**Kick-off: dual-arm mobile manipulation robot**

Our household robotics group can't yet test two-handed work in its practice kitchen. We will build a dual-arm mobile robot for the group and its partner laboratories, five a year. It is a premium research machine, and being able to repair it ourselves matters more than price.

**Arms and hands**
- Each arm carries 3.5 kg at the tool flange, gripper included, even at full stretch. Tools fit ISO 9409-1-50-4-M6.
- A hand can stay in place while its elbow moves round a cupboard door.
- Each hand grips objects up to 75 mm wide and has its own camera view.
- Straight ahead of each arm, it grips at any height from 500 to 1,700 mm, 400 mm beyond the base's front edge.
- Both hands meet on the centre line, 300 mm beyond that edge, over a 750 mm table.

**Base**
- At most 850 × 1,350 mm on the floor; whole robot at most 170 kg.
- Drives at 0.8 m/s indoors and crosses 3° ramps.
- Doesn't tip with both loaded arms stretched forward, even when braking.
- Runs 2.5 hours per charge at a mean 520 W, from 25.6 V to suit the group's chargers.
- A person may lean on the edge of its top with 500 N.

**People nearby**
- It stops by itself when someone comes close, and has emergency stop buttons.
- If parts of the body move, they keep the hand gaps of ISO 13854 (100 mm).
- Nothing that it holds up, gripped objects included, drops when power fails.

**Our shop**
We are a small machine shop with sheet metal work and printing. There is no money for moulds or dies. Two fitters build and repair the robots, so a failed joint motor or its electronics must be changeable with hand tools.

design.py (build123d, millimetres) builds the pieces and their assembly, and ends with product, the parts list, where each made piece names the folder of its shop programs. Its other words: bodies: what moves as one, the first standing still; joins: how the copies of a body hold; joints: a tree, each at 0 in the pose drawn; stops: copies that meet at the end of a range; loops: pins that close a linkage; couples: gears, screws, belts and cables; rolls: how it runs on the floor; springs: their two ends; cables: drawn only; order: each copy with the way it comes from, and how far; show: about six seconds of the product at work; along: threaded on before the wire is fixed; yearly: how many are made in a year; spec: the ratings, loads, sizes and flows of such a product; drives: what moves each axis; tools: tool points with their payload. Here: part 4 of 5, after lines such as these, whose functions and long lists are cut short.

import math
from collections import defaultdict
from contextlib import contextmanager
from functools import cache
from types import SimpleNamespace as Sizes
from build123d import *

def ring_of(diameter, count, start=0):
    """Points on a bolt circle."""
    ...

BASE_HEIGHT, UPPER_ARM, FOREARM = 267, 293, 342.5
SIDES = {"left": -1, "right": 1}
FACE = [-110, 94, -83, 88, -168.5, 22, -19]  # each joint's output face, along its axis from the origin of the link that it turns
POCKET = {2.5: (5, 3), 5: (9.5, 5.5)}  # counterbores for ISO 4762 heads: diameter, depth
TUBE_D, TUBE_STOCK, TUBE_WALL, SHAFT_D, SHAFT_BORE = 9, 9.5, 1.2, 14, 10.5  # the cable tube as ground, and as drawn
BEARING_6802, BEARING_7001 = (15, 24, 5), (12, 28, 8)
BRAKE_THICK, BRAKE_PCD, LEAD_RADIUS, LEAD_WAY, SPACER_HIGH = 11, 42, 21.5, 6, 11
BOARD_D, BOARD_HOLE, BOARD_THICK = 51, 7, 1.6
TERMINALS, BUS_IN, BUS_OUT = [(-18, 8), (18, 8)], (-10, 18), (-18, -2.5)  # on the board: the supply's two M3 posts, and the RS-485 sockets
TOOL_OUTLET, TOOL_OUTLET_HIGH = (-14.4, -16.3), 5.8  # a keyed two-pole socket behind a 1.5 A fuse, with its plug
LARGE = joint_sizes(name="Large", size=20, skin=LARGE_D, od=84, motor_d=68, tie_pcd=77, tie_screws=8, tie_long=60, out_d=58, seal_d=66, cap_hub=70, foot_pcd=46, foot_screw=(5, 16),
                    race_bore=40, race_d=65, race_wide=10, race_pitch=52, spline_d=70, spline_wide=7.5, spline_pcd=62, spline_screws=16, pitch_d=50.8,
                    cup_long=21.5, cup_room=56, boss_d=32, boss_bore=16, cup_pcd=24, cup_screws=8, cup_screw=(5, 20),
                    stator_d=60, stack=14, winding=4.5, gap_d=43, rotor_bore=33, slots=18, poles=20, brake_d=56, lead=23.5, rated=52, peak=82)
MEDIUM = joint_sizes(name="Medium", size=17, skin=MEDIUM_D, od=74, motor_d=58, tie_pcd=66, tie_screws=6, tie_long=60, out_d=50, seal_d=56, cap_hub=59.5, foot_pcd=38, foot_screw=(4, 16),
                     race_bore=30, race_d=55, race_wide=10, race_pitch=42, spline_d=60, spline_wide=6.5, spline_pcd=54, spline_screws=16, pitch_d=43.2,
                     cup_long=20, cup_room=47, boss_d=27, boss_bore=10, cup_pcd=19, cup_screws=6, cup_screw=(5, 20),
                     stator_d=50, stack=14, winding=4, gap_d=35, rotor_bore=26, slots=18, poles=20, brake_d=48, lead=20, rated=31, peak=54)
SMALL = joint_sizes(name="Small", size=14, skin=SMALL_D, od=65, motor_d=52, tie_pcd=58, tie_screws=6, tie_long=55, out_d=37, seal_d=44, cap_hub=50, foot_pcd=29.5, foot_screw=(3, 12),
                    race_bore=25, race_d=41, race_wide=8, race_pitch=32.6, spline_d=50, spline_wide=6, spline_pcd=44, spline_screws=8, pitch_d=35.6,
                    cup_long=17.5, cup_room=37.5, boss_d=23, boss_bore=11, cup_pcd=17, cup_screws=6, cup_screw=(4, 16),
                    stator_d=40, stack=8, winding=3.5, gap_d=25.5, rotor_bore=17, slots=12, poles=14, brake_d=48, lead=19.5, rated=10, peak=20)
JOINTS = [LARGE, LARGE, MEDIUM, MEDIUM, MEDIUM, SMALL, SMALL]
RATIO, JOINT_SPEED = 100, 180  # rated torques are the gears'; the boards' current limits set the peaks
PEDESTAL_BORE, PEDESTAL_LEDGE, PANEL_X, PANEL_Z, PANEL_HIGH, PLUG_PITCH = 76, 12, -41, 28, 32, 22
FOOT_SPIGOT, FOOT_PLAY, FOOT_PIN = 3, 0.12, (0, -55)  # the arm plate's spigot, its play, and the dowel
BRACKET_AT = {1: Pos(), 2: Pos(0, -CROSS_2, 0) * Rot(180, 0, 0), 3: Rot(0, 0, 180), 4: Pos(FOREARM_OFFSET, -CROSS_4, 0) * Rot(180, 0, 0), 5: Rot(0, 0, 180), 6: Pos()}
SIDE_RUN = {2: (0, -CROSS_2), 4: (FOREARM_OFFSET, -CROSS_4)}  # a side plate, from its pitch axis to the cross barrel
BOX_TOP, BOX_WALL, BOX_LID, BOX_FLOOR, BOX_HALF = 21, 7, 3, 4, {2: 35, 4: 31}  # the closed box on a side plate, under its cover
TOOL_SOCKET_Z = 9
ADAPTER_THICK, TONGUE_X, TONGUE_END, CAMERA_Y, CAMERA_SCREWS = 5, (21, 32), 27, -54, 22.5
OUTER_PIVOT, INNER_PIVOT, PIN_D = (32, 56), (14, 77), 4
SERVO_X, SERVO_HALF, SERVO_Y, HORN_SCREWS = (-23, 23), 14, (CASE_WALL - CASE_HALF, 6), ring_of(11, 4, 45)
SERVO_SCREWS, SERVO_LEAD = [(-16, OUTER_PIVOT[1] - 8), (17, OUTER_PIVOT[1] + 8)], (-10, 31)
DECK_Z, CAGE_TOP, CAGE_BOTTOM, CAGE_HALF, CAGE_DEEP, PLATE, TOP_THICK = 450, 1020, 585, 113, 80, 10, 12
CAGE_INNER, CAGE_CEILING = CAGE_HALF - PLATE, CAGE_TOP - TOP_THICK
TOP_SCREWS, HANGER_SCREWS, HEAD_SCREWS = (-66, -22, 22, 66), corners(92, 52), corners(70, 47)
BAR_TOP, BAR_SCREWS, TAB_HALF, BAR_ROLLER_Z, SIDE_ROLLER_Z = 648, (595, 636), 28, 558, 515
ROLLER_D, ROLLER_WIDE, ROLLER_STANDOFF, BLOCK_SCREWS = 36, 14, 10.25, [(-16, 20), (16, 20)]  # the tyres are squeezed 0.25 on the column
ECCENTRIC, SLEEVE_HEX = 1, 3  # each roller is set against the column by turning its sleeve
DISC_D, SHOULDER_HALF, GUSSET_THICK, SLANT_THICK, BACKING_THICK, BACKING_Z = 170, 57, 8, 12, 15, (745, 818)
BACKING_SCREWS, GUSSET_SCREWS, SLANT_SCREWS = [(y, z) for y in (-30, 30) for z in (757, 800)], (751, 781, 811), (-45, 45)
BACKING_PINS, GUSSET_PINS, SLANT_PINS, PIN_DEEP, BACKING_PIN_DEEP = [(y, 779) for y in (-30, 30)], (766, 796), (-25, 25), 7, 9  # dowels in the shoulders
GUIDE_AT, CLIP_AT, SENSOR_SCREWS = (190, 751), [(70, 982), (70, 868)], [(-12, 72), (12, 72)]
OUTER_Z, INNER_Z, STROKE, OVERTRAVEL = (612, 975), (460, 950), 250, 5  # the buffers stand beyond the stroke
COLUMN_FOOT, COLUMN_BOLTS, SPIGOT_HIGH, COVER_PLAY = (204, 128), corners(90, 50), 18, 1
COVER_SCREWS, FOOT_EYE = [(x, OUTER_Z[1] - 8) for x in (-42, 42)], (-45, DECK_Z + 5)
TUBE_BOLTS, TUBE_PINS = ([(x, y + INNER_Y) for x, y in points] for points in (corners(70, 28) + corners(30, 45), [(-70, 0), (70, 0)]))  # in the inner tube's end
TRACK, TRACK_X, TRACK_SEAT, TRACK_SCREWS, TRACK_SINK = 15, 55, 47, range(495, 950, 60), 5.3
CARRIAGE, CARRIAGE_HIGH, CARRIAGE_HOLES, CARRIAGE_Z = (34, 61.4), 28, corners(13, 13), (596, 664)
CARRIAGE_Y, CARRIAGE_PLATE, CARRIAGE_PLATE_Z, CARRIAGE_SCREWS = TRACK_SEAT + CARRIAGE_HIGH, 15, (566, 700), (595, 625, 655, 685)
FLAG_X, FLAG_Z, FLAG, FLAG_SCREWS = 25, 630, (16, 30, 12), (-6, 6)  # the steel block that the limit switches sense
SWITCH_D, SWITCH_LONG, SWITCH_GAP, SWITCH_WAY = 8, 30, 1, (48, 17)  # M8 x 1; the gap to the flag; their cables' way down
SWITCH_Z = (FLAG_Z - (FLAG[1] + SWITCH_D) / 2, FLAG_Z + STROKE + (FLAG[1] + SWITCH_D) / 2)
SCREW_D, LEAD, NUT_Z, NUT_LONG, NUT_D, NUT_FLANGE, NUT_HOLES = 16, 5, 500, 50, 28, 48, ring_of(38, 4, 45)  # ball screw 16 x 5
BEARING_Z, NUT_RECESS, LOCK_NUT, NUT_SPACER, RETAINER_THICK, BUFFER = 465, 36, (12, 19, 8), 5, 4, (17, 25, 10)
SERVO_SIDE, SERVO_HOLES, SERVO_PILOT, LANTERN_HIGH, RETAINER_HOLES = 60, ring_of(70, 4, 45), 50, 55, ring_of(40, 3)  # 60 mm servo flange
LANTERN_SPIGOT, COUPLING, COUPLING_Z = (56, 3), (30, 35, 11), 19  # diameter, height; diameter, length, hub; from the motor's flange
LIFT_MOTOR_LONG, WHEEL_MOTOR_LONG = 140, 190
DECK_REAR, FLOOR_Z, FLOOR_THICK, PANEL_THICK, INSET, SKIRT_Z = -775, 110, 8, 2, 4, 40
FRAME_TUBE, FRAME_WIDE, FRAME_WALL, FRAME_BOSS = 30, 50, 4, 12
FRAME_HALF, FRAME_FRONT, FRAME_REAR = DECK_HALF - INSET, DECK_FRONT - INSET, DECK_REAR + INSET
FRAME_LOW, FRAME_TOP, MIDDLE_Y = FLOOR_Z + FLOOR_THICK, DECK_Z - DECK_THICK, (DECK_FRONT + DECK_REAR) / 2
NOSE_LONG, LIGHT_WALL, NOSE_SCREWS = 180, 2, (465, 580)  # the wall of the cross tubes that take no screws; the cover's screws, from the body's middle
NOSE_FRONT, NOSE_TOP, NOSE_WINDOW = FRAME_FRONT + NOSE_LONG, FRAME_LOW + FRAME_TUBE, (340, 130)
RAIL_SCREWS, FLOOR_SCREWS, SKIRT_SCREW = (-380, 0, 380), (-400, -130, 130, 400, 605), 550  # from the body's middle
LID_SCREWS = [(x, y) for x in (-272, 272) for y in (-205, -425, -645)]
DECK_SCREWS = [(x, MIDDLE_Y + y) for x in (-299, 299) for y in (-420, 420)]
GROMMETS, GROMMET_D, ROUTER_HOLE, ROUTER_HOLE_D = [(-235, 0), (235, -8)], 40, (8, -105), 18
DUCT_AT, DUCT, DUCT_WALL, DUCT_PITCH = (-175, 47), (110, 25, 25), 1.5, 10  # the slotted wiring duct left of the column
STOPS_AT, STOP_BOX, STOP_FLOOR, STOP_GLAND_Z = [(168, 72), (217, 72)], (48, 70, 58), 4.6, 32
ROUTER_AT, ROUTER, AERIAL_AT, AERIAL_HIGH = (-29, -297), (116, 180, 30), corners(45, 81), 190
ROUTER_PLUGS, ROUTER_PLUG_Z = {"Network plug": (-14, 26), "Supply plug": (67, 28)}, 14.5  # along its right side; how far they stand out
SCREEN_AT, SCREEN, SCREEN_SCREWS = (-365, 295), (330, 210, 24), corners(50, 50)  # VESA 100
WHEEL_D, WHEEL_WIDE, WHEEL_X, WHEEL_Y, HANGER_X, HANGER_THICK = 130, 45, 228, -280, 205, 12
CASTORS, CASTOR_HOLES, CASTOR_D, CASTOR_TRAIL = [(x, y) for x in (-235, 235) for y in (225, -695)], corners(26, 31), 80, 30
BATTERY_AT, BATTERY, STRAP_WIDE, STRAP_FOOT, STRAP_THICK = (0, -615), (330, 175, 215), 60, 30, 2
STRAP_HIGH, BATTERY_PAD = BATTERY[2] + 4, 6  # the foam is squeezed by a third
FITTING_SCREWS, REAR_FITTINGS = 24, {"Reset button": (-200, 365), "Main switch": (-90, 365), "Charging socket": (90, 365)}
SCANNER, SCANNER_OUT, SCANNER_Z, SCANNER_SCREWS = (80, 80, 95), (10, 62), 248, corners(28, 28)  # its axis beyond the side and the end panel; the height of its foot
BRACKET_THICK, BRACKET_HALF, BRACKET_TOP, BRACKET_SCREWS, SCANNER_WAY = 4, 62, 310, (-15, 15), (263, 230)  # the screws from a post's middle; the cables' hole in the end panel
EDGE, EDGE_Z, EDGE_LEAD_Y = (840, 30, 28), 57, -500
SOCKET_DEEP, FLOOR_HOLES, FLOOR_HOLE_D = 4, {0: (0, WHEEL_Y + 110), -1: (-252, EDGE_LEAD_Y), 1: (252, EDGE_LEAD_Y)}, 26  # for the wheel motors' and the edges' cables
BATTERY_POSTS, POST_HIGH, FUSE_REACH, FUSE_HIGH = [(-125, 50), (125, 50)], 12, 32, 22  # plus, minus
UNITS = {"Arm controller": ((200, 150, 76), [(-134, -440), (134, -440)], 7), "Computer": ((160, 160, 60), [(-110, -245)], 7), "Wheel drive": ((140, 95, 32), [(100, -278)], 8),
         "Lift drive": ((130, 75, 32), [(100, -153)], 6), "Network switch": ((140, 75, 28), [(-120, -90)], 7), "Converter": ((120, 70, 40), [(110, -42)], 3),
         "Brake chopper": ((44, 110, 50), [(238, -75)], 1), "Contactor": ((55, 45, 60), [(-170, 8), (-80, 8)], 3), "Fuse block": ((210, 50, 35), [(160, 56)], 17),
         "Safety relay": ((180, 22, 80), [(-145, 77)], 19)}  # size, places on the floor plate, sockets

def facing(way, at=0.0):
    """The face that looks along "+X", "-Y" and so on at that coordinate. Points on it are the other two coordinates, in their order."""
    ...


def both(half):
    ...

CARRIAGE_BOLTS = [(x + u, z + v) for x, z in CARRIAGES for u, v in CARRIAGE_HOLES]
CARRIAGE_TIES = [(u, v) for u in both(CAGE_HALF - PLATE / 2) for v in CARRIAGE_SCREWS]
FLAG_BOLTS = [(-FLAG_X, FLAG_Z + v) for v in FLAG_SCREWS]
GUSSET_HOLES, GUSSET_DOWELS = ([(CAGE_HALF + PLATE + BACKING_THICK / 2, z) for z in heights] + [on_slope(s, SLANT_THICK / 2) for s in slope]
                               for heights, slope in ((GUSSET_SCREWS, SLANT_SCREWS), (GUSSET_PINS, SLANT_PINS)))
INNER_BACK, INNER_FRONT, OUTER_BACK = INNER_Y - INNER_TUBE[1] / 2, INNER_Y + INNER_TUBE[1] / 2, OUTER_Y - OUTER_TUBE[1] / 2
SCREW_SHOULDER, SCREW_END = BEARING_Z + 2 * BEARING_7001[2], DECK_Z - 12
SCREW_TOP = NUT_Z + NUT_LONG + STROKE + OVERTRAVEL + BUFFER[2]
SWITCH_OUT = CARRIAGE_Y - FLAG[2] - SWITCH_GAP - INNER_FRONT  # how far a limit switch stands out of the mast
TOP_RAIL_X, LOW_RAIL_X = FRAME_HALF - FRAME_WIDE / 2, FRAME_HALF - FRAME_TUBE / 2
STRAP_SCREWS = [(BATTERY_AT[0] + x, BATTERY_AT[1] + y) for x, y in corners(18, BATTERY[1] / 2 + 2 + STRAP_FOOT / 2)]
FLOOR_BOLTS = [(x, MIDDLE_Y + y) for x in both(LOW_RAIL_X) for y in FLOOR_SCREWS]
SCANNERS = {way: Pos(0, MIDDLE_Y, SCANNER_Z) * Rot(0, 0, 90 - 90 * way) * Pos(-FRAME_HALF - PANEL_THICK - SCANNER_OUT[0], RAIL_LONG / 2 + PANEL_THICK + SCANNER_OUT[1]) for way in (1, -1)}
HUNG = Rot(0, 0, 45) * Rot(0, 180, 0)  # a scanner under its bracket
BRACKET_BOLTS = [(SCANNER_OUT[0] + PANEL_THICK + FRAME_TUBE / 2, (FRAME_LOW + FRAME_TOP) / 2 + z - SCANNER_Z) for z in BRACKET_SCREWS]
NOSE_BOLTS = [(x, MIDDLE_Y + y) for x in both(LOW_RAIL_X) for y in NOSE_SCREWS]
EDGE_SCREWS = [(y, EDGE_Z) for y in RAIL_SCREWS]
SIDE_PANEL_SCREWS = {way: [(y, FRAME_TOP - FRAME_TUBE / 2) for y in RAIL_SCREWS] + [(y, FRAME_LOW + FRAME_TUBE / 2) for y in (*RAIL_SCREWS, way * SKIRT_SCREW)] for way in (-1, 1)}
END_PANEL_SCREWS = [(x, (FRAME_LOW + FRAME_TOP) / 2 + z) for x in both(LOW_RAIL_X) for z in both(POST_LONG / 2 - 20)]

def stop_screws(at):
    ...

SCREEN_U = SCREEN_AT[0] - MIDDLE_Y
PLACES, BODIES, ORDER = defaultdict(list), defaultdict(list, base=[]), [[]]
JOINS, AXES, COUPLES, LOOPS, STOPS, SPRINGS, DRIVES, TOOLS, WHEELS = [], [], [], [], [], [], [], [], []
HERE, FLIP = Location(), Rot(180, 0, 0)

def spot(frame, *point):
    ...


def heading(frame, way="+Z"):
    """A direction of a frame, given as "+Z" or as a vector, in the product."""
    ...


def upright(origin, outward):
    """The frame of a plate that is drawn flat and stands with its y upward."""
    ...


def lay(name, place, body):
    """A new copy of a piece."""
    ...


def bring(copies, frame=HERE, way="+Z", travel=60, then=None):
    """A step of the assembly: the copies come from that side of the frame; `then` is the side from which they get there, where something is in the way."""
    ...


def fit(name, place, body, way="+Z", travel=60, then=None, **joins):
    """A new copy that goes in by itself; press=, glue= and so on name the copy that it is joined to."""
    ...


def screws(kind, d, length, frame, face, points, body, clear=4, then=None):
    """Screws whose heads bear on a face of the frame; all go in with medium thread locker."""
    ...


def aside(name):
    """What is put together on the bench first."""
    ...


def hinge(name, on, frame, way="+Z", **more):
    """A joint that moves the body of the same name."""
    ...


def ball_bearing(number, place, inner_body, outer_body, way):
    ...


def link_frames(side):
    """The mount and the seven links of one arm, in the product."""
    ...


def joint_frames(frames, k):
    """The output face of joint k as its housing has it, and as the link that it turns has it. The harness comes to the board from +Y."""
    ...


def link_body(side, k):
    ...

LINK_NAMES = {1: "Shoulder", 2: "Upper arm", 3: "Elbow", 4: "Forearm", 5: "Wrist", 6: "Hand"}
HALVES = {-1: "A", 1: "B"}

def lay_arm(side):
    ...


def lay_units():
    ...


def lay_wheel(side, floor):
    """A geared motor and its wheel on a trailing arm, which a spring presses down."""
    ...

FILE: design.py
def lay_base():
    top, low = FRAME_TOP - FRAME_TUBE / 2, FRAME_LOW + FRAME_TUBE / 2
    with aside("frame") as frame:  # MIG welded
        rails = [lay("Left top rail", Pos(-TOP_RAIL_X, MIDDLE_Y, top), "base")]
        bring(rails[:])
        ends = [("End rail", FRAME_FRONT - FRAME_WIDE / 2), ("End rail", FRAME_REAR + FRAME_WIDE / 2)] + [("Column rail", y) for y in both(COLUMN_BOLTS[2][1])]
        cross = [fit(name, Pos(0, y, top) * Rot(0, 0, 90), "base", weld=rails[0]) for name, y in ends]
        rails.append(fit("Right top rail", Pos(TOP_RAIL_X, MIDDLE_Y, top), "base", "+X"))
        JOINS.extend([tube, rails[1], "weld"] for tube in cross)
        for x, y in COLUMN_BOLTS:
            fit("Frame boss", Pos(x, y, top), "base", weld=cross[2 + (y > 0)])
        for way, rail in zip((-1, 1), rails):
            if way > 0:
                nose = fit("Nose rail", Pos(0, CASTORS[0][1], low) * Rot(0, 0, 90), "base", weld=sill)
            posts = [fit("Post", upright((way * LOW_RAIL_X, y, (top + low) / 2), (0, out, 0)) * Rot(0, -90, 0), "base", "-Y", weld=rail)
                     for y, out in ((FRAME_FRONT - FRAME_TUBE / 2, 1), (FRAME_REAR + FRAME_TUBE / 2, -1))]
            sill = fit("Low rail", Pos(way * LOW_RAIL_X, MIDDLE_Y + NOSE_LONG / 2, low) * Rot(0, 90 - 90 * way, 0), "base", "+X")
            JOINS.extend([post, sill, "weld"] for post in posts)
            for y in FLOOR_SCREWS:
                fit("Frame boss", Pos(way * LOW_RAIL_X, MIDDLE_Y + y, low) * FLIP, "base", weld=sill)
        JOINS.append([nose, sill, "weld"])
    floor = fit("Floor plate", Pos(0, 0, FLOOR_Z), "base")
    for at in FLOOR_HOLES.values():
        fit("Floor grommet", Pos(*at, FRAME_LOW), "base", snap=floor)
    for side in SIDES:
        lay_wheel(side, floor)
    for k, at in enumerate(CASTORS, 1):
        place, swivel, wheel = Pos(*at, FLOOR_Z), f"castor {k} swivel", f"castor {k} wheel"
        axle = place * Pos(0, -CASTOR_TRAIL, CASTOR_D / 2 - FLOOR_Z) * Rot(0, -90, 0)
        WHEELS.append([wheel, bring([lay("Castor plate", place, "base"), lay("Castor fork", place, swivel), lay("Castor wheel", axle, wheel)], HERE, "-Z")[2]])
        screws("Cap", 6, 10, place, facing("-Z", -2.5), CASTOR_HOLES, "base")
        hinge(swivel, "base", place)
        hinge(wheel, swivel, axle)
    fit("Battery", Pos(*BATTERY_AT, FRAME_LOW), "base")
    fit("Terminal fuse", post := Pos(*BATTERY_AT, FRAME_LOW + BATTERY[2] + POST_HIGH) * Pos(*BATTERY_POSTS[0]), "base")
    screws("Cap", 8, 12, post, facing("+Z", 3), [(0, 0)], "base")
    with aside("padded strap") as padded:
        strap = fit("Battery strap", Pos(*BATTERY_AT, FRAME_LOW), "base")
        fit("Battery pad", Pos(*BATTERY_AT, FRAME_LOW + STRAP_HIGH - BATTERY_PAD), "base", "-Z", 230, glue=strap)
    bring(padded, HERE, "+Z", 230)
    screws("Cap", 6, 10, HERE, facing("+Z", FRAME_LOW + 2), STRAP_SCREWS, "base")
    lay_units()
    bring(frame, HERE, "+Z", 240)
    screws("Cap", 6, 16, HERE, facing("-Z", FLOOR_Z), FLOOR_BOLTS, "base")
    with aside("bushed deck") as bushed:
        deck = fit("Deck", Pos(0, 0, FRAME_TOP), "base")
        fit("Cable bush", Pos(*SWITCH_WAY, FRAME_TOP) * FLIP, "base", press=deck)
    bring(bushed)
    screws("Countersunk", 4, 10, HERE, facing("+Z", DECK_Z), DECK_SCREWS, "base")
    for at in GROMMETS:
        fit("Grommet", Pos(*at, DECK_Z), "base", snap=deck)
    fit("Wiring duct", Pos(*DUCT_AT, DECK_Z), "base", glue=deck)


def lay_column():
    """A mast with two profile rails, a ball screw inside it, and a cover that rises with the cage."""
    with aside("lift screw") as spindle:
        screw, nut = bring([lay("Ball screw", HERE, "lift screw"), lay("Ball nut", Pos(0, 0, NUT_Z), "lift")])
        upper = fit("Lift buffer", Pos(0, 0, SCREW_TOP - BUFFER[2]), "lift screw")
        JOINS.append([upper, fit("Stop washer", Pos(0, 0, SCREW_TOP), "lift screw"), "glue"])
        screws("Cap", 6, 16, HERE, facing("+Z", SCREW_TOP + 4), [(0, 0)], "lift screw")
        fit("Push tube", HERE, "lift", "+Z", 340)
        screws("Cap", 5, 20, HERE, facing("-Z", NUT_Z), NUT_HOLES, "lift")
    with aside("inner tube") as mast:
        inner = fit("Inner column tube", HERE, "base")
        fit("Inner column strip", Pos(0, INNER_BACK, INNER_Z[0]), "base", "-Y", glue=inner)
        for x in both(TRACK_X):
            seat = Pos(x, TRACK_SEAT, 0)
            fit("Guide rail", seat, "base", "+Y")
            screws("Cap", 4, 16, seat, facing("+Y", TRACK - TRACK_SINK), [(0, z) for z in TRACK_SCREWS], "base")
            for z in CARRIAGE_Z:
                fit("Guide carriage", seat * Pos(0, 0, z), "lift", "+Z", INNER_Z[1] - z + 40)
        for z in SWITCH_Z:
            fit("Limit switch", upright((FLAG_X, INNER_FRONT, z), (0, 1, 0)), "base")
    with aside("column") as column:
        foot = fit("Column foot", HERE, "base")
        for at in TUBE_PINS:
            fit("Dowel 4x12", Pos(*at, INNER_Z[0] - PIN_DEEP), "base", press=foot)
        for k in range(2):  # back to back
            ball_bearing(7001, Pos(0, 0, BEARING_Z + k * BEARING_7001[2]), "lift screw", "base", "+Z")
        retainer = fit("Bearing retainer", Pos(0, 0, SCREW_SHOULDER), "base")
        screws("Countersunk", 4, 10, HERE, facing("+Z", SCREW_SHOULDER + RETAINER_THICK), RETAINER_HOLES, "base")
        lower = fit("Lift buffer", Pos(0, 0, SCREW_SHOULDER + RETAINER_THICK), "base", glue=retainer)
        bring(spindle)
        fit("Nut spacer", Pos(0, 0, BEARING_Z - NUT_SPACER), "lift screw", "-Z")
        fit("Lock nut", Pos(0, 0, BEARING_Z - NUT_SPACER - LOCK_NUT[2]), "lift screw", "-Z")
        bring(mast, HERE, "+Z", 540)
        screws("Cap", 5, 16, HERE, facing("-Z", DECK_Z + POCKET[5][1]), TUBE_BOLTS, "base")
        outer = fit("Outer column tube", HERE, "lift", "+Z", 390)
        fit("Outer column strip", Pos(0, OUTER_BACK, OUTER_Z[0]), "lift", "-Y", glue=outer)
        fit("Column head", HERE, "lift")
        screws("Cap", 5, 20, HERE, facing("+Z", CAGE_CEILING - PLATE), NUT_HOLES, "lift")
        screws("Cap", 5, 12, HERE, facing("-Y", OUTER_BACK), COVER_SCREWS, "lift")
        fit("Hanger plate", Pos(0, 0, CAGE_CEILING - PLATE), "lift")
        screws("Countersunk", 6, 20, HERE, facing("+Z", CAGE_CEILING), HEAD_SCREWS, "lift")
        motor_at = Pos(0, 0, DECK_Z - LANTERN_HIGH)
        coupling = fit("Coupling", motor_at * Pos(0, 0, COUPLING_Z), "lift screw", "-Z", clamp=screw)
        fit("Motor lantern", motor_at, "base", "-Z")
        motor = bring([lay("Lift motor", motor_at, "base"), lay("Lift motor shaft", motor_at, "lift screw")], HERE, "-Z")
        JOINS.append([coupling, motor[1], "clamp"])
        screws("Cap", 5, 70, motor_at, facing("-Z", -8), SERVO_HOLES, "base")
    bring(column, HERE, "+Z", 220)
    screws("Cap", 6, 25, HERE, facing("+Z", INNER_Z[0]), COLUMN_BOLTS, "base")
    ends = (-OVERTRAVEL, STROKE + OVERTRAVEL)  # the motor's multi-turn encoder keeps the lift within its stroke; beyond it come the limit switches, then the buffers
    AXES.append({"name": "lift", "type": "slide", "on": "base", "moves": "lift", "at": [TRACK_X, TRACK_SEAT + TRACK, sum(CARRIAGE_Z) / 2], "axis": [0, 0, 1], "range": list(ends)})
    hinge("lift screw", "base", Pos(0, 0, BEARING_Z), "-Z")
    COUPLES.append({"follows": "lift screw", "drive": "lift", "ratio": 360 / LEAD, "between": [screw, nut], "unit": True})
    STOPS.extend({"joint": "lift", "at": at, "between": [nut, buffer]} for at, buffer in zip(ends, (lower, upper)))
    DRIVES.append({"joint": "lift", "by": motor, "rated": 1400, "peak": 4200, "speed": 100, "brake": True})
    return inner


def lay_rollers(name, plate_at, z, column, turned=False):
    """A plate of the cage with its two rollers, which steady it on the inner tube."""
    with aside(f"{name} {len(PLACES[name]) + 1}") as plate:
        copy = fit(name, plate_at * Pos(0, 0, PLATE) * Rot(0, 180, 0) if turned else plate_at, "lift")
        fit("Roller block", block_at := plate_at * Pos(0, z, 0), "lift", "-Z")
        screws("Cap", 5, 25, block_at, facing("+Z", PLATE), BLOCK_SCREWS, "lift")
        for way in (-1, 1):
            place = block_at * Pos(way * TAB_HALF, 0, -ROLLER_STANDOFF) * Rot(0, way * 90, 0)
            roller = hinge(f"roller {len(PLACES['Roller tyre']) + 1}", "lift", place)
            _, tyre = bring([lay("Roller sleeve", place, "lift"), lay("Roller tyre", place, roller)], place, "+Z", 20)
            screws("Cap", 6, 30, place, facing("+Z", ROLLER_WIDE + 2 + SLEEVE_HEX), [(0, ECCENTRIC)], "lift")
            COUPLES.append({"follows": roller, "drive": "lift", "between": [tyre, column], "friction": True})
    bring(plate, plate_at)
    return copy


def lay_cage(column):
    with aside("cage top") as top:
        fit("Top plate", Pos(0, 0, CAGE_CEILING), "lift")
        fit("Top camera", Pos(0, 0, CAGE_TOP), "lift")
        screws("Cap", 3, 16, HERE, facing("-Z", CAGE_CEILING), SENSOR_SCREWS, "lift")
    bring(top)
    screws("Cap", 6, 20, HERE, facing("-Z", CAGE_CEILING - PLATE), HANGER_SCREWS, "lift")
    cheeks = {}
    for way in (-1, 1):
        cheeks[way] = lay_rollers("Cage side", upright((way * CAGE_INNER, 0, 0), (way, 0, 0)), SIDE_ROLLER_Z, column, turned=way < 0)
        screws("Cap", 5, 25, HERE, facing("+Z", CAGE_TOP), [(way * (CAGE_HALF - PLATE / 2), y) for y in TOP_SCREWS], "lift")
    with aside("carriage plate") as flagged:
        fit("Carriage plate", front_at := upright((0, CARRIAGE_Y, 0), (0, 1, 0)), "lift")
        fit("Limit flag", front_at * Pos(-FLAG_X, FLAG_Z, -FLAG[2]), "lift", "-Z")
        screws("Cap", 4, 20, front_at, facing("+Z", CARRIAGE_PLATE), FLAG_BOLTS, "lift")
    bring(flagged, front_at)
    screws("Cap", 4, 20, front_at, facing("+Z", CARRIAGE_PLATE), CARRIAGE_BOLTS, "lift")
    screws("Cap", 5, 20, front_at, facing("+Z", CARRIAGE_PLATE), CARRIAGE_TIES, "lift")
    lay_rollers("Cage bar", bar_at := upright((0, -CAGE_DEEP, 0), (0, -1, 0)), BAR_ROLLER_Z, column)
    screws("Cap", 5, 20, bar_at, facing("+Z", PLATE), [(u, v) for u in both(CAGE_HALF - PLATE / 2) for v in BAR_SCREWS], "lift")
    for side, way in SIDES.items():
        face, mount = upright((way * CAGE_HALF, 0, 0), (way, 0, 0)), link_frames(side)[0]
        for at in BACKING_PINS:
            fit("Dowel 4x28", face * Pos(*at, -PLATE), "lift", press=cheeks[way])
        fit("Shoulder disc", face, "lift")
        backing = fit("Shoulder block", face * Pos(0, 0, PLATE), "lift")
        screws("Cap", 6, 35, face, facing("+Z", PLATE + BACKING_THICK), BACKING_SCREWS, "lift")
        slant = fit("Arm plate", mount, "lift")
        fit("Dowel 4x12", mount * Pos(*FOOT_PIN, -PIN_DEEP), "lift", press=slant)
        for front in (-1, 1):
            gusset_at = Rot(0, 0, 90 - 90 * way) * upright((0, front * SHOULDER_HALF + GUSSET_THICK * (front > 0), 0), (0, -1, 0))
            outside = facing("+-"[front > 0] + "Z", GUSSET_THICK * (front < 0))
            for k, at in enumerate(GUSSET_DOWELS):
                fit("Dowel 4x12", gusset_at * outside(at) * Pos(0, 0, -GUSSET_THICK - PIN_DEEP), "lift", press=backing if k < len(GUSSET_PINS) else slant)
            fit("Gusset", gusset_at, "lift", "+-"[front > 0] + "Z")
            screws("Cap", 6, 20, gusset_at, outside, GUSSET_HOLES, "lift")
            if way < 0 < front:
                fit("Cable guide", knob := gusset_at * outside(GUIDE_AT), "lift")
                screws("Cap", 5, 25, knob, facing("+Z", 18), [(0, 0)], "lift")
    for at in CLIP_AT:
        fit("Cable clip", face * Pos(*at), "lift")
    screws("Cap", 4, 10, face, facing("+Z", 2), CLIP_AT, "lift")


def lay_covers():
    left, right = (upright((way * FRAME_HALF, MIDDLE_Y, 0), (way, 0, 0)) for way in (-1, 1))
    front, rear = upright((0, FRAME_FRONT, 0), (0, 1, 0)), upright((0, FRAME_REAR, 0), (0, -1, 0))
    for name, place in (("Left panel", left), ("Right panel", right)):
        with aside(name.lower()) as panel:
            fit(name, place, "base")
            fit("Safety edge", place * Pos(0, EDGE_Z, PANEL_THICK), "base")
            screws("Button", 4, 8, place, facing("-Z"), EDGE_SCREWS, "base")
            if place is right:
                fit("Screen", screen := right * Pos(SCREEN_U, SCREEN_AT[1], PANEL_THICK), "base")
                screws("Cap", 4, 8, screen, facing("-Z", -PANEL_THICK), SCREEN_SCREWS, "base")
        bring(panel, place)
    ends = [fit("Front panel", front, "base", "+Z", 200)]
    with aside("rear panel") as panel:
        ends.append(fit("Rear panel", rear, "base"))
        for name, at in REAR_FITTINGS.items():
            fit(name, fitting := rear * Pos(*at, PANEL_THICK), "base")
            screws("Button", 3, 10, fitting, facing("+Z", 4), [(u, 0) for u in both(FITTING_SCREWS)], "base")
            bring([lay("Nut M3", fitting * Pos(u, 0, -PANEL_THICK) * FLIP, "base") for u in both(FITTING_SCREWS)], fitting, "-Z", 10)
    bring(panel, rear, "+Z", 90)
    for place, points in ((left, SIDE_PANEL_SCREWS[-1]), (right, SIDE_PANEL_SCREWS[1]), (front, END_PANEL_SCREWS), (rear, END_PANEL_SCREWS)):
        screws("Button", 4, 8, place, facing("+Z", PANEL_THICK), points, "base")
    fit("Nose cover", HERE, "base", "+Y", 200)
    screws("Button", 4, 8, HERE, facing("+Z", NOSE_TOP + PANEL_THICK), NOSE_BOLTS, "base")
    for (way, place), wall, end in zip(SCANNERS.items(), (front, rear), ends):
        fit("Panel grommet", wall * Pos(*SCANNER_WAY, PANEL_THICK), "base", "+Z", 10, snap=end)
        with aside(f"{'front' if way > 0 else 'rear'} scanner") as scanner:
            fit("Scanner bracket", place, "base")
            fit("Laser scanner", place * HUNG, "base")
            screws("Cap", 5, 12, place * HUNG, facing("-Z", -BRACKET_THICK), SCANNER_SCREWS, "base")
        bring(scanner, place, "+Y", 30, then=(0, 0, 1))
        screws("Cap", 4, 10, place, facing("+Y", BRACKET_THICK - SCANNER_OUT[1]), BRACKET_BOLTS, "base")
    for at in STOPS_AT:
        place = Pos(*at, DECK_Z)
        head = place * Pos(0, 0, STOP_BOX[2])
        bring([lay("Stop box", place, "base"), lay("Stop collar", head, "base"), lay("Stop button", head, "base"),
               lay("Stop gland", place * facing("-Y", -STOP_BOX[1] / 2)((0, STOP_GLAND_Z)), "base")])
        screws("Cap", 3, 8, HERE, facing("+Z", DECK_Z + STOP_FLOOR), stop_screws(at), "base", clear=100, then=(0, 1, 0))
    lid = fit("Lid", Pos(0, 0, FRAME_TOP), "base", "+Z", 20)
    screws("Countersunk", 4, 10, HERE, facing("+Z", DECK_Z), LID_SCREWS, "base")
    fit("Lid grommet", Pos(*ROUTER_HOLE, DECK_Z), "base", "+Z", 10, snap=lid)
    router = fit("Router", Pos(*ROUTER_AT, DECK_Z), "base", rests=lid)
    for name, (y, *_) in ROUTER_PLUGS.items():
        fit(name, Pos(*ROUTER_AT, DECK_Z) * Pos(ROUTER[0] / 2 - 10, y, ROUTER_PLUG_Z), "base", "+X", **{"snap" if name == "Network plug" else "press": router})


lay_base()
lay_cage(lay_column())
for arm_side in SIDES:
    lay_arm(arm_side)
lay_covers()


# ================================================================ cables
BEND, TRAY_Z = 3.1, 212  # bend radius in diameters; the height at which the base's wiring crosses over its units
# From board to board run three loose wires, which twist freely in each joint's tube: plus and return in 1.5 mm2 FEP with M3 ring lugs, and a twisted RS-485 pair with two-pole plugs.
# Lugs and plugs pass the tubes, and the arm's current goes from lug to lug on each post. For each: diameter, finish, place in the tube, where it leaves a board and where it comes to one
WIRES = [(2.1, "red silicone", (-1.1, 1.9), (*TERMINALS[0], 6.8), (*TERMINALS[0], 5.6)), (1.8, "grey rubber", (2.2, 0), (BUS_OUT[0] + 4, BUS_OUT[1], 2.4), (BUS_IN[0], BUS_IN[1] + 5, 2.4)),
         (2.1, "black silicone", (-1.1, -1.9), (*TERMINALS[1], 6.8), (*TERMINALS[1], 5.6))]
MOTOR_LEAD_D, MOTOR_PLUG_HIGH, BRAKE_PLUG_HIGH = 4, 7, 7.3  # three phases of 1 mm2 and the thermistor's pair
# From the last board the gripper's plus and return (AWG 26) leave by the fused outlet, not by the posts: diameter, and where each wire begins
TOOL_WIRES = [(1, (TOOL_OUTLET[0], TOOL_OUTLET[1] + 0.6, TOOL_OUTLET_HIGH)), (1.4, WIRES[1][3]), (1, (TOOL_OUTLET[0], TOOL_OUTLET[1] - 0.6, TOOL_OUTLET_HIGH))]
HYBRID_D = 10  # the wheel and lift motors' cables: three phases of 2.5 mm2, brake and encoder pairs
SCANNER_LEADS = [(5, "Safety relay", "yellow rubber"), (4, "Safety relay", "grey rubber"), (5, "Network switch", "blue rubber")]  # supply and safe outputs, field selection, Ethernet
TAKEN = defaultdict(int)


def bent(d, corners):
    """A run of straights and bends through corners (body, point): its stations (body, point, direction)."""
    points, radius = [Vector(*p) for _, p in corners], BEND * d
    runs = [(b - a).normalized() for a, b in zip(points, points[1:])]
    stations = [(corners[0][0], points[0], runs[0])]
    for (body, _), point, u, v in zip(corners[1:], points[1:], runs, runs[1:]):
        half = math.radians(u.get_angle(v)) / 2
        if half < 0.01:
            stations.append((body, point, u))
        else:
            cut, inward = radius * math.tan(half), (v - u).normalized() * radius * (1 / math.cos(half) - 1)
            stations += [(body, point - u * cut, u), (body, point + inward, u + v), (body, point + v * cut, v)]
    stations.append((corners[-1][0], points[-1], runs[-1]))
    return [here for k, here in enumerate(stations) if k == 0 or (here[1] - stations[k - 1][1]).length > 1.2]


def draped(before, corners, after):
    """A cable that hangs or lies through points (body, point), between two runs."""
    points = [before[-1][1], *(Vector(*p) for _, p in corners), after[0][1]]
    return before + [(body, b, (b - a).normalized() + (c - b).normalized()) for (body, _), a, b, c in zip(corners, points, points[1:], points[2:])] + after


def cable(d, stations, finish="black rubber"):
    return {"d": d, "finish": finish, "through": [[body, [round(v, 2) for v in point], [round(v, 4) for v in way.normalized()]] for body, point, way in stations]}


def on(body, *points, frame=HERE):
    return [(body, spot(frame, *p)) for p in points]


def socket(name, copy=0):
    """The next free socket of a unit on the floor plate: the corners from it up to the tray, and back from the front wall."""
    size, places, count = UNITS[name]
    (x, y), k = places[copy], TAKEN[name, copy]
    TAKEN[name, copy] += 1
    x, y, z, tray = x + (k - (count - 1) / 2) * size[0] / (count + 1), y + size[1] / 2, FRAME_LOW + size[2] / 2, TRAY_Z + 8 * (sum(TAKEN.values()) % 5)
    return on("base", (x, y - SOCKET_DEEP, z), (x, y + 28, z), (x, y + 28, tray), *[(x, y - 44, tray)] * (y > FRAME_FRONT - 50))


def wire(d, start, end, finish="black rubber"):
    return cable(d, bent(d, start + end[::-1]), finish)


def coil(centre, radius, steps, way, low):
    """Spare cable on the deck, in sixths of a turn."""
    return on("base", *[(centre[0] + 4 * math.sin(0.7 * k) + radius * math.cos(a), centre[1] + 0.8 * k + radius * math.sin(a), DECK_Z + low + 1.6 * k + 6 * (1 + math.sin(a)))
                        for k in range(steps + 1) for a in [math.radians(way * 60 * k - 90)]])


def below_deck(d, way, k, unit, side=(1, 0), high=0):
    """From that side down through a grommet, as its k-th cable, to a unit's socket."""
    x, y = (a + b for a, b in zip(GROMMETS[way > 0], ring_of(21, 6, 30)[k]))
    z, run = DECK_Z + (high or 30 + 8 * k), BEND * d + 2
    return bent(d, on("base", (x + way * side[0] * run, y + side[1] * run, z), (x, y, z), (x, y, 330 + 9 * k)) + unit[::-1])

# The inner harness of each link: the height of its bend over the pilot bore, then for each wire the corners in the bracket on its way to the next board
HARNESS = {1: (-84, [[(-18, -23, -44)], [(-10, -20, -46)], [(18, -23, -44)]]), 2: (-70, [[(-18, -25.7, -40)], [(-10, -22.5, -42)], [(18, -25.7, -40)]]),
           3: (-62, [[(-16, -26, -54), (-62, -25.7, -32)], [(-18, -23, -56), (-62.5, -22.5, -36)], [(-12, -27, -50), (-34.5, -25.7, -30)]]),
           4: (-66, [[(-18, -25.7, -40)], [(-10, -22.5, -42)], [(18, -25.7, -40)]]),
           5: (-146, [[(-22, -12, -142), (-22, -52, -118), (-21, -72, -80), (-18, -78, -40)], [(-22, -9, -139), (-22, -49, -115), (-21, -64, -88), (-20.6, -74, -62), (-10, -76.5, -40)],
                      [(22, -12, -142), (22, -52, -118), (21, -72, -80), (18, -78, -40)]]),
           6: (32.6, [[(40, -6, 32.6), (64, -12, 32.6), (80, -24, 28), (94, -23.7, 20)], [(56, -12, 32.6), (70, -17, 31), (86, -20.5, 30)], [(52, -13.6, 32.6), (58, -23.7, 24)]])}
# The camera cables, tied along the arms: for each link the points that it carries. LIMITS are the bare arm's; while these cables are on, the controller is taught
# narrower ones for the roll joints, as far as each loop reaches. The coils on the deck pay out for the lift but are drawn lying still, and the spiral wrap is drawn smooth
LOOMS = {"left": [(7, (-65, 262, 1201)), (6, (-97, 205, 1240)), (5, (-143, 165, 1276), (-186, 122, 1296), (-246, 104, 1312), (-299, 96, 1324)),
                  (4, (-348, 84, 1351), (-391, 82, 1365), (-455, 108, 1360), (-512, 152, 1315), (-512, 152, 1258), (-473, 116, 1214)),
                  (3, (-441, 95, 1160), (-459, 92, 1117), (-503, 98, 1128), (-545, 112, 1172), (-605, 98, 1168)),
                  (2, (-630, 62, 1124), (-611, 20, 1086), (-550, -20, 1087), (-510, -46, 1055), (-504, -68, 986), (-531, -75, 874), (-515, -75, 816), (-471, -72, 789)),
                  (1, (-420, -70, 828), (-372, -66, 899), (-333, -60, 919)), (0, (-295, -62, 886), (-260, -82, 802), (-205, -104, 750), (-146, -104, 728), (-118, -106, 684))],
         "right": [(7, (298, 548, 1020), (292, 596, 1024), (236, 604, 1032), (160, 560, 1034), (112, 506, 1028), (106, 470, 1060)), (6, (132, 466, 1118), (148, 464, 1178), (201, 455, 1198)),
                   (5, (262, 478, 1204), (324, 474, 1202), (386, 428, 1184)), (4, (440, 362, 1154), (462, 290, 1122), (500, 195, 1108), (533, 150, 1098)),
                   (3, (516, 121, 1072), (476, 116, 1056)), (2, (443, 92, 1025), (424, 0, 932)),
                   (1, (410, -42, 889), (372, -70, 859), (322, -85, 879), (301, -90, 936), (332, -98, 990), (396, -85, 1000), (433, -92, 970), (404, -112, 936), (342, -114, 917)),
                   (0, (289, -112, 870), (230, -120, 815), (162, -122, 775), (104, -116, 699))]}
LOOM_D, TIE_D, TIED_AT = 7, 1.5, {"left": {1: (1, 2), 3: (2, 2)}, "right": {2: (1, 4), 6: (5, 0)}}  # round a joint: the link and which of its points
BARE_TIES = {"left": {1: -105, 7: -17}, "right": {1: -105}}  # tight round the pedestals and the left tool band: the joint, and the place from its output face
LOOM_TIES = {"left": [-2], "right": [-2, -5, -10]}  # round the loom alone: which of its points
WRIST_TIE, TIE_TAIL = [(0, -40), (22, -42), (36, -56), (34, -77), (16, -92), (-5, -105), (-13, -108), (-20, -103), (-34, -79), (-36, -56), (-22, -42)], (-14, 0, 62)  # both on the left arm


def tie(body, frame, diameter, point):
    """A tie round a joint and the loom that passes it at a point."""
    x, y, z = spot(frame.inverse(), *point)
    wide, tight, toward = (diameter + TIE_D) / 2 + 0.2, BEND * TIE_D + 0.2, math.atan2(y, x)
    leaves = math.acos((wide - tight) / math.hypot(x, y))
    arcs = [(0, 0, wide, toward + leaves + (math.pi - leaves) * k / 4) for k in range(9)] + [(x, y, tight, toward + leaves * k) for k in (-1, 0, 1)]
    return cable(TIE_D, [(body, Vector(*spot(frame, u + r * math.cos(a), v + r * math.sin(a), z)), Vector(*heading(frame, (-math.sin(a), math.cos(a), 0))))
                         for u, v, r, a in arcs + arcs[:1]], "white plastic")


def hoop(body, frame, points):
    """A tie that closes through points of a frame."""
    ring = [Vector(*spot(frame, *p, 0)) for p in points]
    return cable(TIE_D, [(body, ring[k % len(ring)], ring[(k + 1) % len(ring)] - ring[k - 1]) for k in range(len(ring) + 1)], "white plastic")


def loom_tie(body, before, at, after):
    return hoop(body, Location(Plane(at, z_dir=Vector(after) - Vector(before))), ring_of(LOOM_D + 2 * TIE_D, 8))


def left_ties(frames):
    """One tie round the wrist and its loom, and one on the forearm's loom whose tail stands up."""
    before, at, after = (Vector(*p) for p in LOOMS["left"][3][2:5])
    root = at + Vector(0, 0, (LOOM_D + TIE_D) / 2)
    return [hoop("left J5", frames[5] * BRACKET_AT[5] * Pos(0, 0, -47), WRIST_TIE), loom_tie("left J4", before, at, after),
            cable(TIE_D, bent(TIE_D, on("left J4", root, root + Vector(TIE_TAIL))), "dark grey plastic")]


def arm_cables(side):
    way, frames, cables = SIDES[side], link_frames(side), []
    over = lambda s, x, y, high: (x, y, s.board - BOARD_THICK - high)
    for k, s in enumerate(JOINTS, 1):
        (fixed, turning), case, link = joint_frames(frames, k), link_body(side, k - 1), link_body(side, k)
        cables.append(cable(MOTOR_LEAD_D, [(body, Vector(*p), Vector(*heading(fixed, "-Z"))) for body, p in
                                           on(case, (0, -s.lead, s.wall), (0, -s.lead, s.rear + 2), (0, -LEAD_RADIUS, s.board + MOTOR_PLUG_HIGH), frame=fixed)], "red silicone"))
        cables.append(cable(1.6, bent(1.6, on(case, (LEAD_RADIUS, 0, s.brake_back), (LEAD_RADIUS, 0, s.board + BRAKE_PLUG_HIGH), frame=fixed)), "blue silicone"))
        for n, (d, finish, in_tube, leaves, comes) in enumerate(WIRES):
            shift = Vector(*spot(fixed, *in_tube, 0)) - Vector(*spot(fixed))
            beside = lambda frame, *points: [(link, Vector(*spot(frame, *p)) + shift) for p in points]
            d, (x, y, high) = TOOL_WIRES[n] if k == 7 else (d, leaves)
            heights = [high, high + 3.5 + n] if k == 7 and n != 1 else [high]  # the outlet's wires rise out of their plug
            corners = on(case, *(over(s, x, y, h) for h in heights), over(s, *in_tube, heights[-1]), frame=fixed)
            if k == 7:
                corners += beside(turning, (0, 0, TOOL_SOCKET_Z)) + on(link, (6 - SMALL.skin / 2, (n - 1) * d, TOOL_SOCKET_Z), frame=turning)
            else:
                bracket, (rise, ways) = frames[k] * BRACKET_AT[k], HARNESS[k]
                if k in SIDE_RUN:
                    corners += beside(turning, (0, 0, BOX_TOP - 2.5), (*SIDE_RUN[k], BOX_TOP - 2.5))
                corners += beside(bracket, (0, 0, rise)) + on(link, *ways[n], frame=bracket) + on(link, over(JOINTS[k], *comes), frame=joint_frames(frames, k + 1)[0])
            cables.append(cable(d, bent(d, corners), finish))
    for n, (d, finish, _, _, (x, y, high)) in enumerate(WIRES):  # from the pedestal's plugs to the first board
        z, start = BASE_HEIGHT + FACE[0] + over(LARGE, x, y, high)[2], PANEL_X + 6
        way_up = [(start, -PLUG_PITCH / 2, PANEL_Z), (x, -PLUG_PITCH / 2, PANEL_Z - 3), (x, y + 8, PANEL_Z - 3), (x, y + 8, z)] if n == 1 else [(start, PLUG_PITCH / 2 + n - 1, PANEL_Z), (x, y, PANEL_Z)]
        cables.append(cable(d, bent(d, on("lift", *way_up, (x, y, z), frame=frames[0])), finish))
    hand, plug_end = link_body(side, 7), -SMALL.skin / 2 - 26
    cables.append(cable(3, bent(3, on(hand, (plug_end, 0, FACE[6] + TOOL_SOCKET_Z), (plug_end - 11, 0, FACE[6] + TOOL_SOCKET_Z), (plug_end - 6, *SERVO_LEAD), (-8, *SERVO_LEAD),
                                      (-8, SERVO_LEAD[0], OUTER_PIVOT[1] - SERVO_HALF), frame=frames[7]))))
    falls = lambda k: on("lift", (way * (112 + 9 * k), -112 - 5 * k, 620)) + on("base", (way * (126 + 9 * k), -108 - 6 * k, 520), (way * (165 + 5 * k), -112 - 8 * k, DECK_Z + 14))
    spare = lambda k: coil((way * (256 + 4 * k), -66 + 2 * k), 68 - 7 * k, 8 + 6 * (way > 0), way, 6 + 7 * k)
    for k, (d, y) in enumerate(((8, PLUG_PITCH / 2), (6, -PLUG_PITCH / 2)), 1):  # power and signal, from the control box to the pedestal
        start = bent(d, on("lift", (PANEL_X - 42, y, PANEL_Z), (PANEL_X - 45, y, PANEL_Z), frame=frames[0]))
        down = on("lift", (way * (182 - way * y), -128, 782 + way * y), (way * (140 + 6 * k), -124 - 3 * k, 706))
        cables.append(cable(d, draped(start, down + falls(k) + spare(k), below_deck(d, way, k, socket("Arm controller", way > 0)))))
    for k, (link, index) in TIED_AT[side].items():
        cables.append(tie(link_body(side, link), joint_frames(frames, k)[0], JOINTS[k - 1].skin, next(row[1 + index] for row in LOOMS[side] if row[0] == link)))
    start = bent(LOOM_D, on(hand, (62, CAMERA_Y, ADAPTER_THICK + 8), (66, CAMERA_Y, ADAPTER_THICK + 8), frame=frames[7]))
    loom = [corner for k, *points in LOOMS[side] for corner in on(link_body(side, k), *points)]
    cables += [loom_tie(loom[k][0], *(tuple(loom[k + step][1]) for step in (-1, 0, 1))) for k in LOOM_TIES[side]]
    cables += [hoop(link_body(side, k - 1), joint_frames(frames, k)[0] * Pos(0, 0, z), ring_of(JOINTS[k - 1].skin + TIE_D + 0.4, 16)) for k, z in BARE_TIES[side].items()]
    cables.append(cable(LOOM_D, draped(start, loom + falls(0) + spare(0), below_deck(LOOM_D, way, 0, socket("Computer")))))
    return cables


def base_cables():
    fuses, safety, high = lambda: socket("Fuse block"), lambda: socket("Safety relay"), 402  # the wiring crosses the battery at that height
    post = lambda k, reach=0, above=0: on("base", (0, -reach, BATTERY[2] + POST_HIGH + above), (0, -reach, high - FRAME_LOW), frame=Pos(*BATTERY_AT, FRAME_LOW) * Pos(*BATTERY_POSTS[k]))
    rear = lambda name, x: on("base", (x := x + REAR_FITTINGS[name][0], FRAME_REAR + 34, z := REAR_FITTINGS[name][1]), (x, FRAME_REAR + 60, z), (x, FRAME_REAR + 110, high))
    cables = [wire(10, post(0, FUSE_REACH, FUSE_HIGH), rear("Main switch", -5), "red rubber"), wire(10, rear("Main switch", 5) + on("base", (-60, -480, high)), fuses(), "red rubber"),
              wire(10, post(1) + on("base", (110, -480, high)), fuses()), wire(8, rear("Charging socket", 0) + on("base", (70, -480, high)), fuses()),
              wire(10, fuses(), socket("Contactor", 0), "red rubber"), wire(10, socket("Contactor", 0), socket("Contactor", 1), "red rubber"), wire(10, socket("Contactor", 1), fuses(), "red rubber")]
    cables += [wire(d, fuses(), socket(*unit)) for d, *unit in ((8, "Arm controller", 0), (8, "Arm controller", 1), (8, "Wheel drive"), (8, "Wheel drive"), (8, "Lift drive"), (8, "Brake chopper"),
                                                                (5, "Computer"), (5, "Converter"), (5, "Safety relay"), (4, "Network switch"), (4, "Arm controller", 0), (4, "Arm controller", 1))]
    cables += [wire(4, safety(), socket(*unit), "yellow rubber") for unit in (("Contactor", 0), ("Contactor", 1), ("Arm controller", 0), ("Arm controller", 1), ("Wheel drive",), ("Lift drive",))]
    cables += [wire(4, safety(), socket(*unit), "grey rubber") for unit in (("Arm controller", 0), ("Arm controller", 1), ("Wheel drive",))]  # protective stops; both wheels' speeds
    cables.append(wire(4, rear("Reset button", 0) + on("base", (-200, -480, high)), safety(), "yellow rubber"))
    cables += [wire(5, socket("Network switch"), socket(*unit), "blue rubber") for unit in (("Computer",), ("Arm controller", 0), ("Arm controller", 1))]
    cables += [wire(4, socket("Computer"), socket("Wheel drive"), "grey rubber"), wire(4, socket("Wheel drive"), socket("Lift drive"), "grey rubber")]
    for side, way in SIDES.items():
        (hx, hy), x, y = FLOOR_HOLES[0], way * (HANGER_X - WHEEL_MOTOR_LONG + 14), WHEEL_Y + SERVO_SIDE / 2
        motor = on(f"{side} wheel arm", (x, y, WHEEL_D / 2), (x, y + 32, WHEEL_D / 2))
        cables.append(wire(HYBRID_D, motor + on("base", (hx := hx + way * (HYBRID_D + 0.5) / 2, hy, WHEEL_D / 2), (hx, hy, TRAY_Z - 12)), socket("Wheel drive"), "orange rubber"))
        hx, hy = FLOOR_HOLES[way]
        cables.append(wire(4, on("base", (way * (FRAME_HALF + PANEL_THICK), hy, EDGE_Z), (hx, hy, EDGE_Z), (hx, hy, TRAY_Z + 20)), safety(), "yellow rubber"))
        across_hole = FRAME_HALF + PANEL_THICK + SCANNER_OUT[0] - SCANNER_WAY[0]
        for (u, v), (d, unit, finish) in zip(ring_of(7, 3, 90), SCANNER_LEADS):
            x, y, z = spot(HUNG, -7 - u, -SCANNER[1] / 2, SCANNER_Z - SCANNER_WAY[1] - v)
            inside = [(across_hole + u, -SCANNER_OUT[1] - run, z) for run in (PANEL_THICK, 70 if way > 0 else 280)]
            cables.append(wire(d, on("base", (x, y, z), (across_hole + u, x + y - across_hole - u, z), *inside, frame=SCANNERS[way]), socket(unit), finish))
        screen = on("base", (FRAME_HALF + PANEL_THICK, y := SCREEN_AT[0] + way * 6, SCREEN_AT[1]), (FRAME_HALF - 60, y, SCREEN_AT[1]))
        cables.append(wire(5, screen, socket("Computer" if way > 0 else "Converter")))
        x, y, z = SWITCH_WAY[0] + 2 * way, SWITCH_WAY[1], SWITCH_Z[way > 0]
        tail = INNER_FRONT + SWITCH_OUT - SWITCH_LONG
        switch = on("base", (FLAG_X, tail, z), (FLAG_X, tail - 11, z), (FLAG_X, tail - 11, z - 25), (x, y, z - 70), (x, y, SCREW_SHOULDER - 6), (x, y, 330))
        cables.append(wire(3, switch, socket("Lift drive"), "grey rubber"))
    z = DECK_Z - LANTERN_HIGH - LIFT_MOTOR_LONG + 14
    cables.append(wire(HYBRID_D, on("base", (0, SERVO_SIDE / 2, z), (0, 64, z), (64, 64, z)), socket("Lift drive"), "orange rubber"))
    for k, (x, y) in enumerate(STOPS_AT, 3):
        start = bent(4, on("base", (x, y := y - STOP_BOX[1] / 2 - 18, DECK_Z + STOP_GLAND_Z), (x, y - 2, DECK_Z + STOP_GLAND_Z)))
        cables.append(cable(4, start + below_deck(4, 1, k, safety() + on("base", (100, 20, TRAY_Z + 6 * k)), ((-1, 0), (-0.6, 0.8))[k - 3], 22)))
    clips = [(CAGE_HALF + 7, u + 14, z) for u, z in CLIP_AT]
    start = bent(5, on("lift", (78, 64, CAGE_TOP + 15), (clips[0][0], 64, CAGE_TOP + 15), (*clips[0][:2], CAGE_TOP - 8), clips[0], (*clips[1][:2], clips[1][2] - 14), (clips[1][0], 96, 820), (clips[1][0], 96, 700)))
    cables.append(cable(5, draped(start, on("lift", (136, 40, 650), (134, -60, 610)) + on("base", (140, -96, 520), (180, -100, DECK_Z + 26))
                                  + coil((272, -60), 48, 14, 1, 30), below_deck(5, 1, 5, socket("Computer")))))
    side, (hx, hy) = ROUTER_AT[0] + ROUTER[0] / 2, ROUTER_HOLE
    for d, plug, dx, unit, finish, points in (
            (6, "Network plug", 3.5, "Network switch", "#4a1820 rubber", [(114, -318, 457), (184, -326, 455), (247, -284, 455), (275, -199, 459), (234, -152, 480), (155, -124, 492), (76, -112, 494), (32, -108, 486)]),
            (3, "Supply plug", -4, "Converter", "black rubber", [(95, -218, 457), (124, -181, 452), (112, -130, 458), (80, -98, 478), (50, -96, 502), (18, -102, 492)])):
        x, y = side + ROUTER_PLUGS[plug][1], ROUTER_AT[1] + ROUTER_PLUGS[plug][0]
        start = bent(d, on("base", (x, y, DECK_Z + ROUTER_PLUG_Z), (x + 3, y, DECK_Z + ROUTER_PLUG_Z)))
        cables.append(cable(d, draped(start, on("base", *points), bent(d, on("base", (hx + dx, hy, DECK_Z + 4), (hx + dx, hy, 340)) + socket(unit)[::-1])), finish))
    return cables


# Supply rails
#   25.6 V standing: battery (150 A, 300 A for 3 s) > terminal fuse 150 A > main switch > fuse block, all in 25 mm2 > computer 4 A, Ethernet switch 0.2 A, converter 1.2 A,
#     safety relay with both scanners and the contactors' coils 1.5 A, the logic of each arm control box 1 A (fuse 3 A); charging socket 30 A
#   25.6 V switched: fuse block > two contactors in series (25 mm2) > fuse block > a 4 mm2 pair each to: two arm control boxes (21 A, fuse 25 A); left wheel, right wheel and lift axis
#     (20 A, and 60 A for 2 s; slow fuse 30 A); the brake chopper, which burns what the motors feed back. The rated currents add up to 109 A, the peaks to 229 A.
#   12 V: converter (10 A) > router 1 A, screen 1 A.  5 V: the computer's USB > two wrist cameras 0.6 A each, top camera 0.4 A
# Arms: control box > power and signal cables > pedestal plugs > harness (8 A in use, 21 A for moments) from board to board through each joint's tube.
#   J7's board > its 1.5 A fuse > outlet (2.5 A) > tool plug (1.5 A a contact, two to each pole) > gripper servo and its brake (1.1 A at most).
#   Each drive board feeds its motor (red lead: three phases and the winding's thermistor) and its brake (blue lead); two chips under it read the motor's and the output's ring,
#   and its FRAM keeps the count of whole turns, which the brake leaves unchanged while the power is off.
# Wheels and lift: an orange hybrid cable (phases of 2.5 mm2, brake, encoder) from the drive to each motor; CAN from the computer through both drives; two limit switches to the lift's drive.
# Emergency stop: both buttons (2 NC each) and both safety edges > safety relay > the wheel and lift drives ramp down and shut off their torque (SS1), the control boxes stop the arms,
#   then both contactors drop. All brakes close, the grippers' too, and all computers stay on; the button in the rear panel resets it.
# Protective stop: both scanners' safe outputs > safety relay > SS1 of the wheel and lift drives, and the control boxes' protective stop inputs. The contactors stay in,
#   and work goes on by itself 2 s after the field is clear, so whoever has pressed the reset only has to step away.
# Fields: the wheel drive passes both motors' sin/cos signals to the relay, which chooses each scanner's field by speed and direction, and stops a base that is too fast for it.
#   Beyond the outline, in the direction of travel: 0.8 m up to 1 m/s, 0.2 m up to 0.3 m/s, 0.05 m for docking at up to 0.1 m/s; a circle of 0.9 m for turning on the spot.
#   Arms and lift move only at a standstill, inside a field of 2.5 m round the column from which the taught outlines of walls and furniture are cut out.
CABLES = base_cables() + arm_cables("left") + arm_cables("right") + left_ties(link_frames("left"))


# ================================================================ what the pieces are
def made(name, material, finish, folder=None, **more):
    return {name: {"folder": folder or name.lower().replace(" ", "_"), "material": material, "finish": finish, **more}}


def bought(unit, parts, **more):
    """parts: for each piece of the unit its material, finish, grams and tapped holes or threads."""
    return {name: {"bought": unit, "material": material, "finish": finish, "grams": grams, **({"threads": threads} if threads else {}), **more}
            for name, (material, finish, grams, *threads) in parts.items()}


def thread(d, start, end, male=False, pitch=None):
    return {"male": male, "d": d, "pitch": pitch or {2.5: 0.45, 3: 0.5, 4: 0.7, 5: 0.8, 6: 1, 8: 1.25}[d], "from": list(start), "to": list(end)}


def tapped(d, points, z, depth):
    return [thread(d, (*p, z), (*p, z + depth)) for p in points]


def joint_pieces(s, gear, race, motor):
    """gear, race, motor: the grams of each part of the three bought sets; for race and motor the rating comes first."""
    part = lambda name: f"{s.name} {name}"
    pieces = {}
    for name in ("gear housing", "motor housing", "bearing cap", "bearing shield"):
        pieces |= made(part(name), ALUMINIUM, "aluminium")
    for name in ("output flange", "clamp disc"):
        pieces |= made(part(name), "aluminium 7075-T6", "aluminium")
    return (pieces | made(part("rotor shaft"), "stainless steel 303", "stainless steel") | made(part("cable tube"), "stainless steel 304", "stainless steel")
            | bought(f"strain wave reducer, hollow-shaft cup set, high-torque series, size {s.size}, ratio {RATIO}, {s.rated} N m",
                     {part(name): ("alloy steel", "steel", grams) for name, grams in zip(("circular spline", "flexspline", "wave generator"), gear)})
            | bought(f"slim crossed roller ring, bore {s.race_bore}, outside {s.race_d}, {s.race_wide} wide, {race[0]} kN",
                     {part(f"crossed roller {name} ring"): ("bearing steel", "ground steel", grams) for name, grams in zip(("outer", "inner"), race[1:])})
            | bought(f"frameless torque motor {s.stator_d} x {s.stack}, bore {s.rotor_bore}, {motor[0]} N m, 24 V",
                     {part("stator"): ("laminated silicon steel", "steel", motor[1]), part("windings"): ("copper, potted", "copper", motor[2]),
                      part("rotor"): ("steel ring with neodymium magnets", "nickel", motor[3])})
            | bought(f"lip seal {s.out_d} x {s.seal_d} x 3", {part("lip seal"): ("rubber NBR", "black rubber", 2)}))


ALUMINIUM, STEEL, SILVER, BLACK, WHITE = "aluminium 6061-T6", "mild steel S235", "anodised aluminium", "black anodised", "white paint"
PIECES = (joint_pieces(LARGE, (110, 40, 100), (10.6, 93, 67), (0.7, 95, 75, 69)) | joint_pieces(MEDIUM, (62, 30, 56), (8.36, 71, 49), (0.42, 69, 43, 49))
          | joint_pieces(SMALL, (45, 18, 27), (3.83, 29, 21), (0.14, 30, 30, 22)))
for material, finish, names in (
        (ALUMINIUM, "aluminium", [f"{name} bracket" for name in LINK_NAMES.values()] + ["Column foot", "Bearing retainer", "Motor lantern", "Push tube", "Hanger plate", "Floor plate",
                                                                                       "Upper arm box lid", "Forearm box lid", "Pivot block", "Spring cup", "Spring seat"]),
        (ALUMINIUM, SILVER, ["Large band", "Medium band", "Wrist band", "Tool band", "Tool flange", "Plug plate"]),
        ("aluminium 6063-T6", SILVER, ["Inner column tube", "Outer column tube"]),
        (ALUMINIUM, BLACK, ["Gripper adapter", "Finger", "Top plate", "Cage side", "Cage bar", "Roller block", "Shoulder disc", "Shoulder block",
                            "Gusset", "Arm plate", "Carriage plate", "Column head"]),
        ("aluminium 7075-T6", BLACK, ["Inner knuckle", "Outer knuckle"]),
        (ALUMINIUM, WHITE, ["Pedestal", "Upper arm side plate", "Forearm side plate", "Gripper servo case", "Gripper gear case", "Gripper cover"]),
        ("PA12", WHITE, [f"{name} shell {half}" for name in LINK_NAMES.values() for half in HALVES.values()] + ["Upper arm cover", "Forearm cover"]),
        ("aluminium 5052-H32", WHITE, ["Deck", "Lid", "Left panel", "Right panel", "Front panel", "Rear panel", "Nose cover", "Scanner bracket"]),
        (STEEL, "grey paint", ["Left top rail", "Right top rail", "Low rail", "Post", "End rail", "Nose rail", "Column rail", "Frame boss"]),
        (STEEL, "zinc steel", ["Wheel hanger", "Limit flag"]),
        ("steel DC01", "zinc steel", ["Battery strap"]),
        ("spring steel", "zinc steel", ["Wheel spring"]),
        ("steel C45", "blackened steel", ["Knuckle gear", "Drive gear"]),
        ("brass C360", "brass", ["Idler gear"]),
        ("acetal (POM)", "black plastic", ["Cable guide"]),
        ("rubber NBR", "black rubber", ["Finger pad"]),
        ("FR4", "green", ["Drive board"])):
    for name in names:
        PIECES |= made(name, material, finish)
for name in PLACES:
    kind, *_, size = name.split() * 2
    standard = {"Cap": "ISO4762", "Button": "ISO7380", "Countersunk": "ISO10642", "Set": "ISO4026", "Dowel": "ISO2338", "Nut": "ISO4032"}.get(kind)
    if standard:
        PIECES[name] = {"bought": f"{standard} {size}", "finish": "stainless steel" if kind != "Cap" else "blackened steel" if size < "M5" else "zinc steel"}
    elif name.startswith("Bearing 6802"):
        PIECES[name] = {"bought": "BEARING 6802"}
for size, torque, grams in (("Large", 1, 150), ("Small", 0.5, 95)):
    PIECES |= bought(f"slim spring-applied brake {torque} N m, 24 V 5 W, bore {SHAFT_D}", {f"{size} brake body": ("steel", "zinc steel", grams), f"{size} brake disc": ("steel", "black", 14)})
PIECES |= bought("crest-to-crest wave spring for a 24 mm bore, strip 0.4, free height 4, 90 N at 2", {"Wave spring": ("stainless spring steel 301", "stainless steel", 1.5)}, flexible=True)
